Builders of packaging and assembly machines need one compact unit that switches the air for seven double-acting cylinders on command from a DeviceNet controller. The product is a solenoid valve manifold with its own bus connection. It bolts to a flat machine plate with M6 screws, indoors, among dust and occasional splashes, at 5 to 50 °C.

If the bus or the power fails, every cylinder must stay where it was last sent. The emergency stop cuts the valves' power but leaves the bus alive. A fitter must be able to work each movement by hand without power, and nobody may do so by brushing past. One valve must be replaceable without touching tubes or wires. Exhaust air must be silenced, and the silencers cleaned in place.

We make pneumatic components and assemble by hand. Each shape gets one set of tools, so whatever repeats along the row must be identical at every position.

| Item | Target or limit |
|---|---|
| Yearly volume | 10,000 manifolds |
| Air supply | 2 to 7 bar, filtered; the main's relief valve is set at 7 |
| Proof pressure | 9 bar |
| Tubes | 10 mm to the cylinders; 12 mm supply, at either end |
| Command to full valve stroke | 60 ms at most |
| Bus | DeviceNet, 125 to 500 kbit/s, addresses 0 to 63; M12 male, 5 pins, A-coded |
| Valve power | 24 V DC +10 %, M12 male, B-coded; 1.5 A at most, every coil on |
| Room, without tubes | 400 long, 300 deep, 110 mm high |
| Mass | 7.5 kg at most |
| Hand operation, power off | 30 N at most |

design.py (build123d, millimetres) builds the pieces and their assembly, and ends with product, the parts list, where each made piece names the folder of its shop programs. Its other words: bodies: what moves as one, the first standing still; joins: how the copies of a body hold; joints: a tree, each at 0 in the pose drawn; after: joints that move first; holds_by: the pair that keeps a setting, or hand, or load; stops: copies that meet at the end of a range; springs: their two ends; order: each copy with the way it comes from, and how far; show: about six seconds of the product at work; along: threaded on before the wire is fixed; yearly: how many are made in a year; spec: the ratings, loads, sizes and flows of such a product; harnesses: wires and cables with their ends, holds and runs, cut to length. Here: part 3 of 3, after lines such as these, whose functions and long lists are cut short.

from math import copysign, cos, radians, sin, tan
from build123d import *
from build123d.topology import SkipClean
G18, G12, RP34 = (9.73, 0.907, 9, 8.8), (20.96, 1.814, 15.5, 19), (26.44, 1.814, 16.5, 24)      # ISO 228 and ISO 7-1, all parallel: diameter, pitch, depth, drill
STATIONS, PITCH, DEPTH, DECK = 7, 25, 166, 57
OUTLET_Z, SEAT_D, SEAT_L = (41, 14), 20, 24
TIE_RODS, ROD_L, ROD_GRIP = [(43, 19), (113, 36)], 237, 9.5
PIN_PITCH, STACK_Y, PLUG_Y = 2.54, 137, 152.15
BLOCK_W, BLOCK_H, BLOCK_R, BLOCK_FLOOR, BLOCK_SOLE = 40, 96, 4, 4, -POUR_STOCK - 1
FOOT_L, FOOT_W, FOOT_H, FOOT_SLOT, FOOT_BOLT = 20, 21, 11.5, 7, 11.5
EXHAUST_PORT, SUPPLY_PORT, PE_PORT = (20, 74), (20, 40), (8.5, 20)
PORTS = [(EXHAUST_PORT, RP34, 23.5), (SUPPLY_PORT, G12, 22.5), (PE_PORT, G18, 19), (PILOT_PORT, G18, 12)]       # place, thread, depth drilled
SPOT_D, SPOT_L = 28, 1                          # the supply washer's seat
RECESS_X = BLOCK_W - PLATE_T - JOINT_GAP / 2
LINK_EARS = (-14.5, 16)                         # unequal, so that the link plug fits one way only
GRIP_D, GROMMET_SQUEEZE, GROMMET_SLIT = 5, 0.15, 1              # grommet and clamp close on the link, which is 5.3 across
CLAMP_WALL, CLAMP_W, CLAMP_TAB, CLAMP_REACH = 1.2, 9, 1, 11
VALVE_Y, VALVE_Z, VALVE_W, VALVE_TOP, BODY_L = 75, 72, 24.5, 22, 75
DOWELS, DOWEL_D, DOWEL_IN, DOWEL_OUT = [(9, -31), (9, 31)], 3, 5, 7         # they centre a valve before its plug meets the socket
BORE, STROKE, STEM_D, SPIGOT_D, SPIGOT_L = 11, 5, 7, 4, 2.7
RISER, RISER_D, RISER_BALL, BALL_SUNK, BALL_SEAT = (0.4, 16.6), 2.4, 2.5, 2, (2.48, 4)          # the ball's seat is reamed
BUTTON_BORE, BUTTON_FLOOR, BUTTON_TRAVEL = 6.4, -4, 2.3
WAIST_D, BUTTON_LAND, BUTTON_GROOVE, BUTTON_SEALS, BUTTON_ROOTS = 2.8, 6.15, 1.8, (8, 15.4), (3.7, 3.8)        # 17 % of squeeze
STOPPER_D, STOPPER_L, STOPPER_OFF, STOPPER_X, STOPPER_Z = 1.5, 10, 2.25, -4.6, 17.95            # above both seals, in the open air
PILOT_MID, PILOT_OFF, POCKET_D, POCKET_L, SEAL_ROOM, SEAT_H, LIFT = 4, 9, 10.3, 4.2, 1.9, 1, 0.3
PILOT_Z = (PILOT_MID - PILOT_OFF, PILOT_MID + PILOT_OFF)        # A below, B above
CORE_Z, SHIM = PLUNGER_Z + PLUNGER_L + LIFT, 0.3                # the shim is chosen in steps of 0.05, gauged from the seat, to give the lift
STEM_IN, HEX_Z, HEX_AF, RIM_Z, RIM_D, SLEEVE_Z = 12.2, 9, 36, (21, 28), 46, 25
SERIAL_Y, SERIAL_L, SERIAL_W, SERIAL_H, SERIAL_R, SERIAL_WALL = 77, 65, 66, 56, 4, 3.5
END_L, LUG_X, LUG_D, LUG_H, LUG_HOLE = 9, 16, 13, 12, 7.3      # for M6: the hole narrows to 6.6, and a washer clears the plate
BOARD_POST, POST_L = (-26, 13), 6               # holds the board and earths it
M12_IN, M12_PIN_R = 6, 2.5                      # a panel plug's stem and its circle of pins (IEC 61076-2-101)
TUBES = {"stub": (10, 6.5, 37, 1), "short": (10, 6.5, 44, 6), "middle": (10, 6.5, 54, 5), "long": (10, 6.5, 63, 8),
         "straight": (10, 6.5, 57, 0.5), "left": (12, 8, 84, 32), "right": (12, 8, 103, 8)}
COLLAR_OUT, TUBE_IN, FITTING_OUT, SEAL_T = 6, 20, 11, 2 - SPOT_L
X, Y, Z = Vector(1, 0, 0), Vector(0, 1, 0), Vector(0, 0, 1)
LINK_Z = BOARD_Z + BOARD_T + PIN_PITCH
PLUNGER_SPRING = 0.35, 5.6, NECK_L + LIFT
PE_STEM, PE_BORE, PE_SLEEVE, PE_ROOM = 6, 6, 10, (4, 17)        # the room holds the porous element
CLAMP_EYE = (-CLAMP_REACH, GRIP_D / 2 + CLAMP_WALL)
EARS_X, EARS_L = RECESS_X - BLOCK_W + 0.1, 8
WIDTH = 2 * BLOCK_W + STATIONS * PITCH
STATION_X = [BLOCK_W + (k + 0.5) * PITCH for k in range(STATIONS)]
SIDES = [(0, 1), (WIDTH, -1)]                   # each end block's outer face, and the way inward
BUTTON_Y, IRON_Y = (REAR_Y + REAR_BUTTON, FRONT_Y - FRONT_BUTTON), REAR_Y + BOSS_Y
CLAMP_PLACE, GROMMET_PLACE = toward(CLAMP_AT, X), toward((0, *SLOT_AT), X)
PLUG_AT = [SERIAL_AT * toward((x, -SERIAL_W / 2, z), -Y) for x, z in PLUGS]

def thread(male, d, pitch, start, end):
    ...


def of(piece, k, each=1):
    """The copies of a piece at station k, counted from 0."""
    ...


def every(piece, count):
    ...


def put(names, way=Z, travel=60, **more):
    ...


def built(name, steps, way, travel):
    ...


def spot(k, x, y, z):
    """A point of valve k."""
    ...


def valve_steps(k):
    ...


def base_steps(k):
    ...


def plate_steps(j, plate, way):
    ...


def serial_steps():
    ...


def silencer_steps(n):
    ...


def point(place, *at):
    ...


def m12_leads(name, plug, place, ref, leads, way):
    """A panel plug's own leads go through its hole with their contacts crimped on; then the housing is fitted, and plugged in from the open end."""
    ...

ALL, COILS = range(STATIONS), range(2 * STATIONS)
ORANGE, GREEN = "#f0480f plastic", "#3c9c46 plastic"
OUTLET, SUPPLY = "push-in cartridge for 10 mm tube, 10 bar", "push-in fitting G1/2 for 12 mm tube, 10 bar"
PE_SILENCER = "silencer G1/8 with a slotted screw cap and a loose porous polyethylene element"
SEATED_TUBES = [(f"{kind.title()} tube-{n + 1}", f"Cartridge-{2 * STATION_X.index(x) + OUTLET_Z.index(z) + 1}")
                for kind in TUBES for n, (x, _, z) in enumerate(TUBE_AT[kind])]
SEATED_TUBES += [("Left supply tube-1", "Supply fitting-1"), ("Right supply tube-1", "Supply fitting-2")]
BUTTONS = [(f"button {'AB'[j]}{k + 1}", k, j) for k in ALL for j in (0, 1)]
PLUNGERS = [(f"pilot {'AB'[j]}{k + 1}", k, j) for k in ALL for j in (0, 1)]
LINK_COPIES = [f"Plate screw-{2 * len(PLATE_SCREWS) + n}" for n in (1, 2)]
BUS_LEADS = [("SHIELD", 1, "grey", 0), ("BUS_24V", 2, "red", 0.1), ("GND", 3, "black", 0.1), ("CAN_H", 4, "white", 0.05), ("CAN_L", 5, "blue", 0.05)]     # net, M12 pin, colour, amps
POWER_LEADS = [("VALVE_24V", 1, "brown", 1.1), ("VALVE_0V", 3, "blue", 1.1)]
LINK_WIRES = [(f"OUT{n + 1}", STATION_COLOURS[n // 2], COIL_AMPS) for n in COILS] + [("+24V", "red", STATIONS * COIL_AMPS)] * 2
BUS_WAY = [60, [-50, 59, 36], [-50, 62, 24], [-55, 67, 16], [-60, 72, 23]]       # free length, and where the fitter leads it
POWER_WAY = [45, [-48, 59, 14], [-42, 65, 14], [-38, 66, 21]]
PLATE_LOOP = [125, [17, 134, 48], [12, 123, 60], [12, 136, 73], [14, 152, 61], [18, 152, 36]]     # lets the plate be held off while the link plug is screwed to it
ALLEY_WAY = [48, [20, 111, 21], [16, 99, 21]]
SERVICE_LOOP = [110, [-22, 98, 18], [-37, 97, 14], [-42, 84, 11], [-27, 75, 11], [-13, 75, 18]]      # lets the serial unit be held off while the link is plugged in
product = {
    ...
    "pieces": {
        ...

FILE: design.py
        # Rods are class 8.8, their nuts take 4 N m, the M4 screws 1.5; rods and silencer screws are set in thread locker
        **{name: {"bought": size, "finish": "zinc steel"} for name, size in {
            "Plate screw": "ISO10642 M3x10", "Tie rod": f"ROD M5x{ROD_L}", "Rod washer": "ISO7089 M5", "Rod nut": "ISO7040 M5",
            "Valve screw": "ISO4762 M3x40", "Front screw": "ISO7045 M2.5x25", "Rear screw": "ISO4762 M2.5x12", "Pilot screw": "TAPPING 2.2x22",
            "Silencer washer": "ISO7089 M6", "Silencer screw": "ISO7045 M6x70",
            "Clamp screw": "ISO4762 M4x8", "Serial screw": "ISO4762 M4x16", "End screw": "ISO4762 M4x60", "Earth screw": "ISO4762 M3x5", "Lid screw": "ISO7045 M3x5", "Board screw": "ISO7045 M3x5"}.items()},
        "Riser plug": {"bought": f"BALL {RISER_BALL}"}, "Dowel": {"bought": f"ISO2338 {DOWEL_D}x{DOWEL_IN + DOWEL_OUT}"},
        "Stopper": {"bought": f"slotted spring pin ISO 8752, {STOPPER_D} x {STOPPER_L}", "material": "stainless spring steel 301", "finish": "stainless steel"},
        "Core shim": {"bought": f"shim ring DIN 988, 3 x 6 x {SHIM}", "material": "mild steel S235", "finish": "zinc steel"},
        "Board post": {"bought": f"hexagon standoff M3 x {POST_L}, male and female", "material": "brass", "finish": "nickel",
                       "threads": [thread(True, 3, 0.5, (0, 0, 0), (0, 0, -5)), thread(False, 3, 0.5, (0, 0, POST_L), (0, 0, POST_L - 4.5))]},
        **{name: {"bought": f"ORING {size}", "material": "rubber NBR"} for name, size in {
            "Cartridge seal": "15x1.5", "Piston seal": "15x1.5", "Button seal": "3.7x1.5", "Core seal": "4.5x1", "Pilot seal": "7.5x1.5", "Vent seal": "2.8x1",
            "M12 seal": "12x1"}.items()},
        "Cartridge": {"bought": OUTLET, "material": "brass", "finish": "nickel", "grams": 20},
        "Outlet collar": {"bought": OUTLET, "material": "acetal (POM)", "finish": ORANGE},
        "Supply fitting": {"bought": SUPPLY, "material": "brass", "finish": "brass", "threads": [thread(True, *G12[:2], (0, 0, 0), (0, 0, -9))]},
        "Supply washer": {"bought": "nylon sealing washer G1/2, 21.2 x 26 x 2", "material": "PA6", "finish": "white plastic"},
        "Supply collar": {"bought": SUPPLY, "material": "acetal (POM)", "finish": ORANGE},
        "Pilot silencer": {"bought": PE_SILENCER, "material": "brass", "finish": "brass", "threads": [thread(True, *G18[:2], (0, 0, 0), (0, 0, -PE_STEM))]},
        "Pilot silencer element": {"bought": PE_SILENCER, "material": "HDPE", "finish": "white plastic"},
        **{f"{kind.title()}{' supply' * (d > 10)} tube": {"bought": f"polyurethane air tube {d} x {bore}, {kind} length", "material": "TPU", "finish": "black rubber"}
           for kind, (d, bore, _, _) in TUBES.items()},
        "Silencer element": {"bought": "porous sintered polyethylene filter tube 38 x 31", "material": "HDPE", "finish": "white plastic", "grams": 14},
        "Silencer spacer": {"bought": "spacer tube 10 x 6.4 for M6", "material": "aluminium 6061-T6", "finish": "aluminium"},
        **{name: {"bought": f"M12 panel plug with {len(leads)} leads, 5 pins, {code}-coded, 60 V 4 A", "material": "brass", "finish": "nickel", "grams": 12,
                  "threads": [thread(True, 12, 1, (0, 0, 0), (0, 0, -M12_IN))]}     # the outer M12x1, for the user's cable, is not listed
           for name, code, leads in (("M12 plug", "A", BUS_LEADS), ("Power plug", "B", POWER_LEADS))},
        "Link plug": {"bought": "panel pin header 2x8 with crimp contacts, 2.54 pitch, two M3 inserts, tinned contacts, 3 A", "finish": "black plastic", "material": "PA6",
                      "threads": [thread(False, 3, 0.5, (EARS_X, y, PIN_PITCH), (EARS_X - EARS_L, y, PIN_PITCH)) for y in LINK_EARS]},
        "Cable clamp": {"bought": f"rubber-lined P-clip DIN 3016, {GRIP_D} x {CLAMP_W}, for M4", "material": "steel DC01", "finish": "zinc steel", "grams": 2},
        "Coil pin": {"bought": "tinned terminal pin 1 x 6.5", "material": "brass", "finish": "tin"},
        **{name: {"bought": f"board connector, {size}, tinned contacts, 3 A", "finish": "black plastic", "material": "PA6"} for name, size in {
            "Stack socket": "angled socket 2x8, 2.54 pitch", "Stack plug": "angled pin header 2x8, 2.54 pitch",
            "Valve socket": "upright socket 1x3, 2.54 pitch", "Valve plug": "angled shrouded header 1x3, 2.54 pitch"}.items()}},
    "bodies": {
        "frame": ["Left block-1"],
        **{f"spool {k + 1}": of("Spool", k) + of("Spool seal", k) + of("Piston", k, 2) + of("Piston seal", k, 2) for k in ALL},
        **{name: of(("Orange button", "Green button")[j], k) + of("Button seal", 2 * k + j, 2) for name, k, j in BUTTONS},
        **{name: of("Plunger", 2 * k + j) + of("Plunger seal", 2 * k + j, 2) for name, k, j in PLUNGERS}},
    "joins": [
        *[[a, b, how] for k in ALL for many, each, one, how in (
            ("Piston", 2, "Spool", "press"), ("Spool seal", 1, "Spool", "overmould"), ("Dowel", 2, "Base", "press"),
            ("Riser plug", 1, "Rear casing", "press"), ("Pilot cover", 1, "Rear casing", "snap"), ("Plug seal", 1, "Base", "glue"),
            ("Orange lens", 1, "Pilot cover", "glue"), ("Green lens", 1, "Pilot cover", "glue"), ("Coil pin", 4, "Lamp board", "solder"),
            ("Valve plug", 1, "Lamp board", "solder"), ("Stack socket", 1, "Station board", "solder"), ("Stack plug", 1, "Station board", "solder"),
            ("Valve socket", 1, "Station board", "solder")) for a in of(many, k, each) for b in of(one, k)],
        *[[a, b, "press"] for k in ALL for a, b in zip(of("Stopper", k, 2), of("Rear casing", k) + of("Front casing", k))],
        *[[a, b, how] for n in COILS for one, many, each, how in (
            ("Plunger", "Plunger seal", 2, "overmould"), ("Bobbin", "Coil pin", 2, "overmould"), ("Coil", "Coil pin", 2, "solder"), ("Coil", "Bobbin", 1, "linked"))
          for a in of(one, n) for b in of(many, n, each)],
        *[[tube, fitting, "press"] for tube, fitting in SEATED_TUBES],      # pushed in by hand, held by the grab ring until the collar is pressed
        # The barbs snap past the upper cartridge and catch under the lower one; the legs keep both in, and their seals keep them from turning
        *[[f"Clip-{k + 1}", cartridge, "snap"] for k in ALL for cartridge in of("Cartridge", k, 2)],
        ["Grommet-1", "Left block-1", "press"],
        ["Link plug-1", "Stack socket-1", "press"],     # plugged by hand and held by its contacts
        ["Silencer base-1", "Left block-1", "glue"], ["Silencer base-2", "Right block-1", "glue"],      # pipe sealant on the wrenched taper; a spanner breaks it
        ["Lamp window-1", "Lid-1", "glue"], ["Lid gasket-1", "Lid-1", "glue"], *[[gasket, "Serial housing-1", "glue"] for gasket in every("Serial gasket", 2)]],
    "joints": [
        *[{"name": f"spool {k + 1}", "type": "slide", "on": "frame", "moves": f"spool {k + 1}", "at": spot(k, 0, 0, 0), "axis": [0, -1, 0],
           "range": [0, STROKE], "holds_by": [of("Piston seal", k, 2)[0], *of("Valve body", k)]} for k in ALL],
        *[{"name": name, "type": "slide", "on": "frame", "moves": name, "at": spot(k, 0, BUTTON_Y[j], VALVE_TOP), "axis": [0, 0, -1],
           "range": [0, BUTTON_TRAVEL]} for name, k, j in BUTTONS],
        *[{"name": name, "type": "slide", "on": "frame", "moves": name, "at": spot(k, 0, IRON_Y, PILOT_Z[j]), "axis": [0, 1, 0],
           "range": [0, LIFT]} for name, k, j in PLUNGERS]],
    "stops": [
        *[{"joint": f"spool {k + 1}", "at": at, "between": [piston, *of("Valve body", k)]} for k in ALL for at, piston in zip((0, STROKE), of("Piston", k, 2))],
        *[{"joint": name, "at": at, "between": of(("Orange button", "Green button")[j], k) + other} for name, k, j in BUTTONS
          for at, other in ((0, of("Stopper", 2 * k + j)), (BUTTON_TRAVEL, of(("Rear casing", "Front casing")[j], k)))],
        *[{"joint": name, "at": at, "between": between} for name, k, j in PLUNGERS
          for at, between in ((0, of("Plunger seal", 2 * k + j, 2)[:1] + of("Rear casing", k)), (LIFT, of("Plunger", 2 * k + j) + of("Core", 2 * k + j)))]],
    "springs": [
        *[{"copy": f"Button spring-{2 * k + j + 1}", "from": ["frame", spot(k, 0, BUTTON_Y[j], BUTTON_FLOOR)], "to": [name, spot(k, 0, BUTTON_Y[j], BUTTON_LAND)]}
          for name, k, j in BUTTONS],
        *[{"copy": f"Plunger spring-{2 * k + j + 1}", "from": ["frame", spot(k, 0, IRON_Y + CORE_Z, PILOT_Z[j])],
           "to": [name, spot(k, 0, IRON_Y + CORE_Z - PLUNGER_SPRING[2], PILOT_Z[j])]} for name, k, j in PLUNGERS]],
    "harnesses": [
        m12_leads("Bus", "M12 plug-1", PLUG_AT[0], "J1", BUS_LEADS, BUS_WAY),
        m12_leads("Power", "Power plug-1", PLUG_AT[1], "J2", POWER_LEADS, POWER_WAY),
        {"name": "Link", "after": "Cable clamp-1",
         "ends": {"stack": {"on": "Stack socket-1", "drawn": "Link plug-1", "by": "Dupont 2x8", "at": [RECESS_X - EARS_L, STACK_Y, LINK_Z], "out": list(-X), "row": list(-Y)},
                  "serial": {"board": "Serial board-1", "ref": "J3"}},
         "holds": {"clamp": {"by": "Cable clamp-1", "at": point(CLAMP_PLACE, 0, *CLAMP_EYE), "along": list(Y), "after": "Clamp screw-1"},
                   "grommet": {"by": "Grommet-1", "at": point(GROMMET_PLACE, 0, 0, BLOCK_FLOOR / 2), "along": list(X), "after": "Grommet-1"}},
         "runs": [{"via": ["stack", *PLATE_LOOP, "clamp", *ALLEY_WAY, "grommet", *SERVICE_LOOP, "serial"], "cover": "braid"}],
         "wires": [[net, f"serial.{n}", f"stack.{n}", f"AWG26 {colour}", amps] for n, (net, colour, amps) in enumerate(LINK_WIRES, 1)]}],
    "order": [                                  # the link plug hangs on its harness from the clamp on, and is screwed to the left plate as that is offered up
        put(["Left block-1"]), put(["Cable clamp-1"], X, 30), put(["Clamp screw-1"], X, 30), put(["Grommet-1"], -X, 10),
        *plate_steps(0, built("left plate", [put(["Left plate-1"]), put(["Link plug-1"], -X, 15), put(LINK_COPIES, X, 15)], X, 20), X),
        put(every("Tie rod", 2), X, 20),
        *[step for k in ALL for step in (put(of("Joint gasket", k), X, ROD_L), *built(f"base {k + 1}", base_steps(k), X, ROD_L))],
        put(of("Joint gasket", STATIONS), X, 60), *built("right end", [put(["Right block-1"]), *plate_steps(1, [put(["Right plate-1"], -X, 15)], -X)], X, 60),
        put(every("Rod washer", 2), X, 10), put(every("Rod nut", 2), X, 10), put(every("Valve gasket", STATIONS) + every("Plug seal", STATIONS), Z, 45),
        *[step for k in ALL for step in built(f"valve {k + 1}", valve_steps(k), Z, 55)], put(every("Valve screw", 3 * STATIONS), Z, 45),
        *built("serial unit", serial_steps(), -X, 10), put(every("Serial screw", 2), -X, 20),
        put(every("Supply washer", 2), -Y, 5), *[put([f"Supply fitting-{n}", f"Supply collar-{n}"], -Y, 15) for n in (1, 2)],
        *[put([f"Pilot silencer-{n}", f"Pilot silencer element-{n}"], -Y, 15) for n in (1, 2)],
        *[step for n in (1, 2) for step in built(f"silencer {n}", silencer_steps(n), -Y, 15)],
        put([tube for tube, _ in SEATED_TUBES], -Y, 25)],
    "show": [
        {"light": True, "seconds": 0.5},
        *[{"move": {f"{joint}{k + 1}": to for k in ALL}, "seconds": seconds}
          for starter, travel, seconds in (("pilot", LIFT, 0.35), ("button", BUTTON_TRAVEL, 0.6)) for side, end in (("A", STROKE), ("B", 0))
          for joint, to in ((f"{starter} {side}", travel), ("spool ", end), (f"{starter} {side}", 0))]],
    "spec": {                                   # 14 W while all seven valves shift, under 6 W while they hold
        "volts": 24, "watts": 14, "size": [WIDTH + FOOT_L + SERIAL_L + LUG_X + LUG_D / 2, None, EXHAUST_PORT[1] + RIM_D / 2], "grams": 6400,
        "mates": [["M12 plug-1", "M12 male"], ["Power plug-1", "M12 male"], ["Cartridge-1", "push-in 10", [STATION_X[0], -COLLAR_OUT, OUTLET_Z[0]], [0, -1, 0]],
                  ["Supply fitting-1", "push-in 12", [SUPPLY_PORT[0], -FITTING_OUT - COLLAR_OUT, SUPPLY_PORT[1]], [0, -1, 0]],
                  ["Silencer base-1", "R3/4 male"],
                  *[[f"{side} block-1", f"{name} port", [x0 + s * x, SPOT_L * (name == "G1/2"), z], [0, -1, 0]] for side, (x0, s) in zip(("Left", "Right"), SIDES)
                    for name, ((x, z), _, _) in zip(("Rp3/4", "G1/2", "G1/8", "G1/8"), PORTS)]],
        "loads": [{"in": copy, "bar": 7} for copy in ("Base-1", "Valve body-1", "Left block-1")],
        "work": [{"drive": "button A1", "by": "finger", "out": "button A1", "travel": BUTTON_TRAVEL}],
        "flows": [{"of": "air", "bar": 7, "in": [SUPPLY_PORT[0], 5, SUPPLY_PORT[1]], "out": [STATION_X[0], SEAT_L - 4, z], "open": {"spool 1": on}, "shut": {"spool 1": STROKE - on}, "bore": 6}
                  for z, on in zip(OUTLET_Z, (STROKE, 0))]},
}
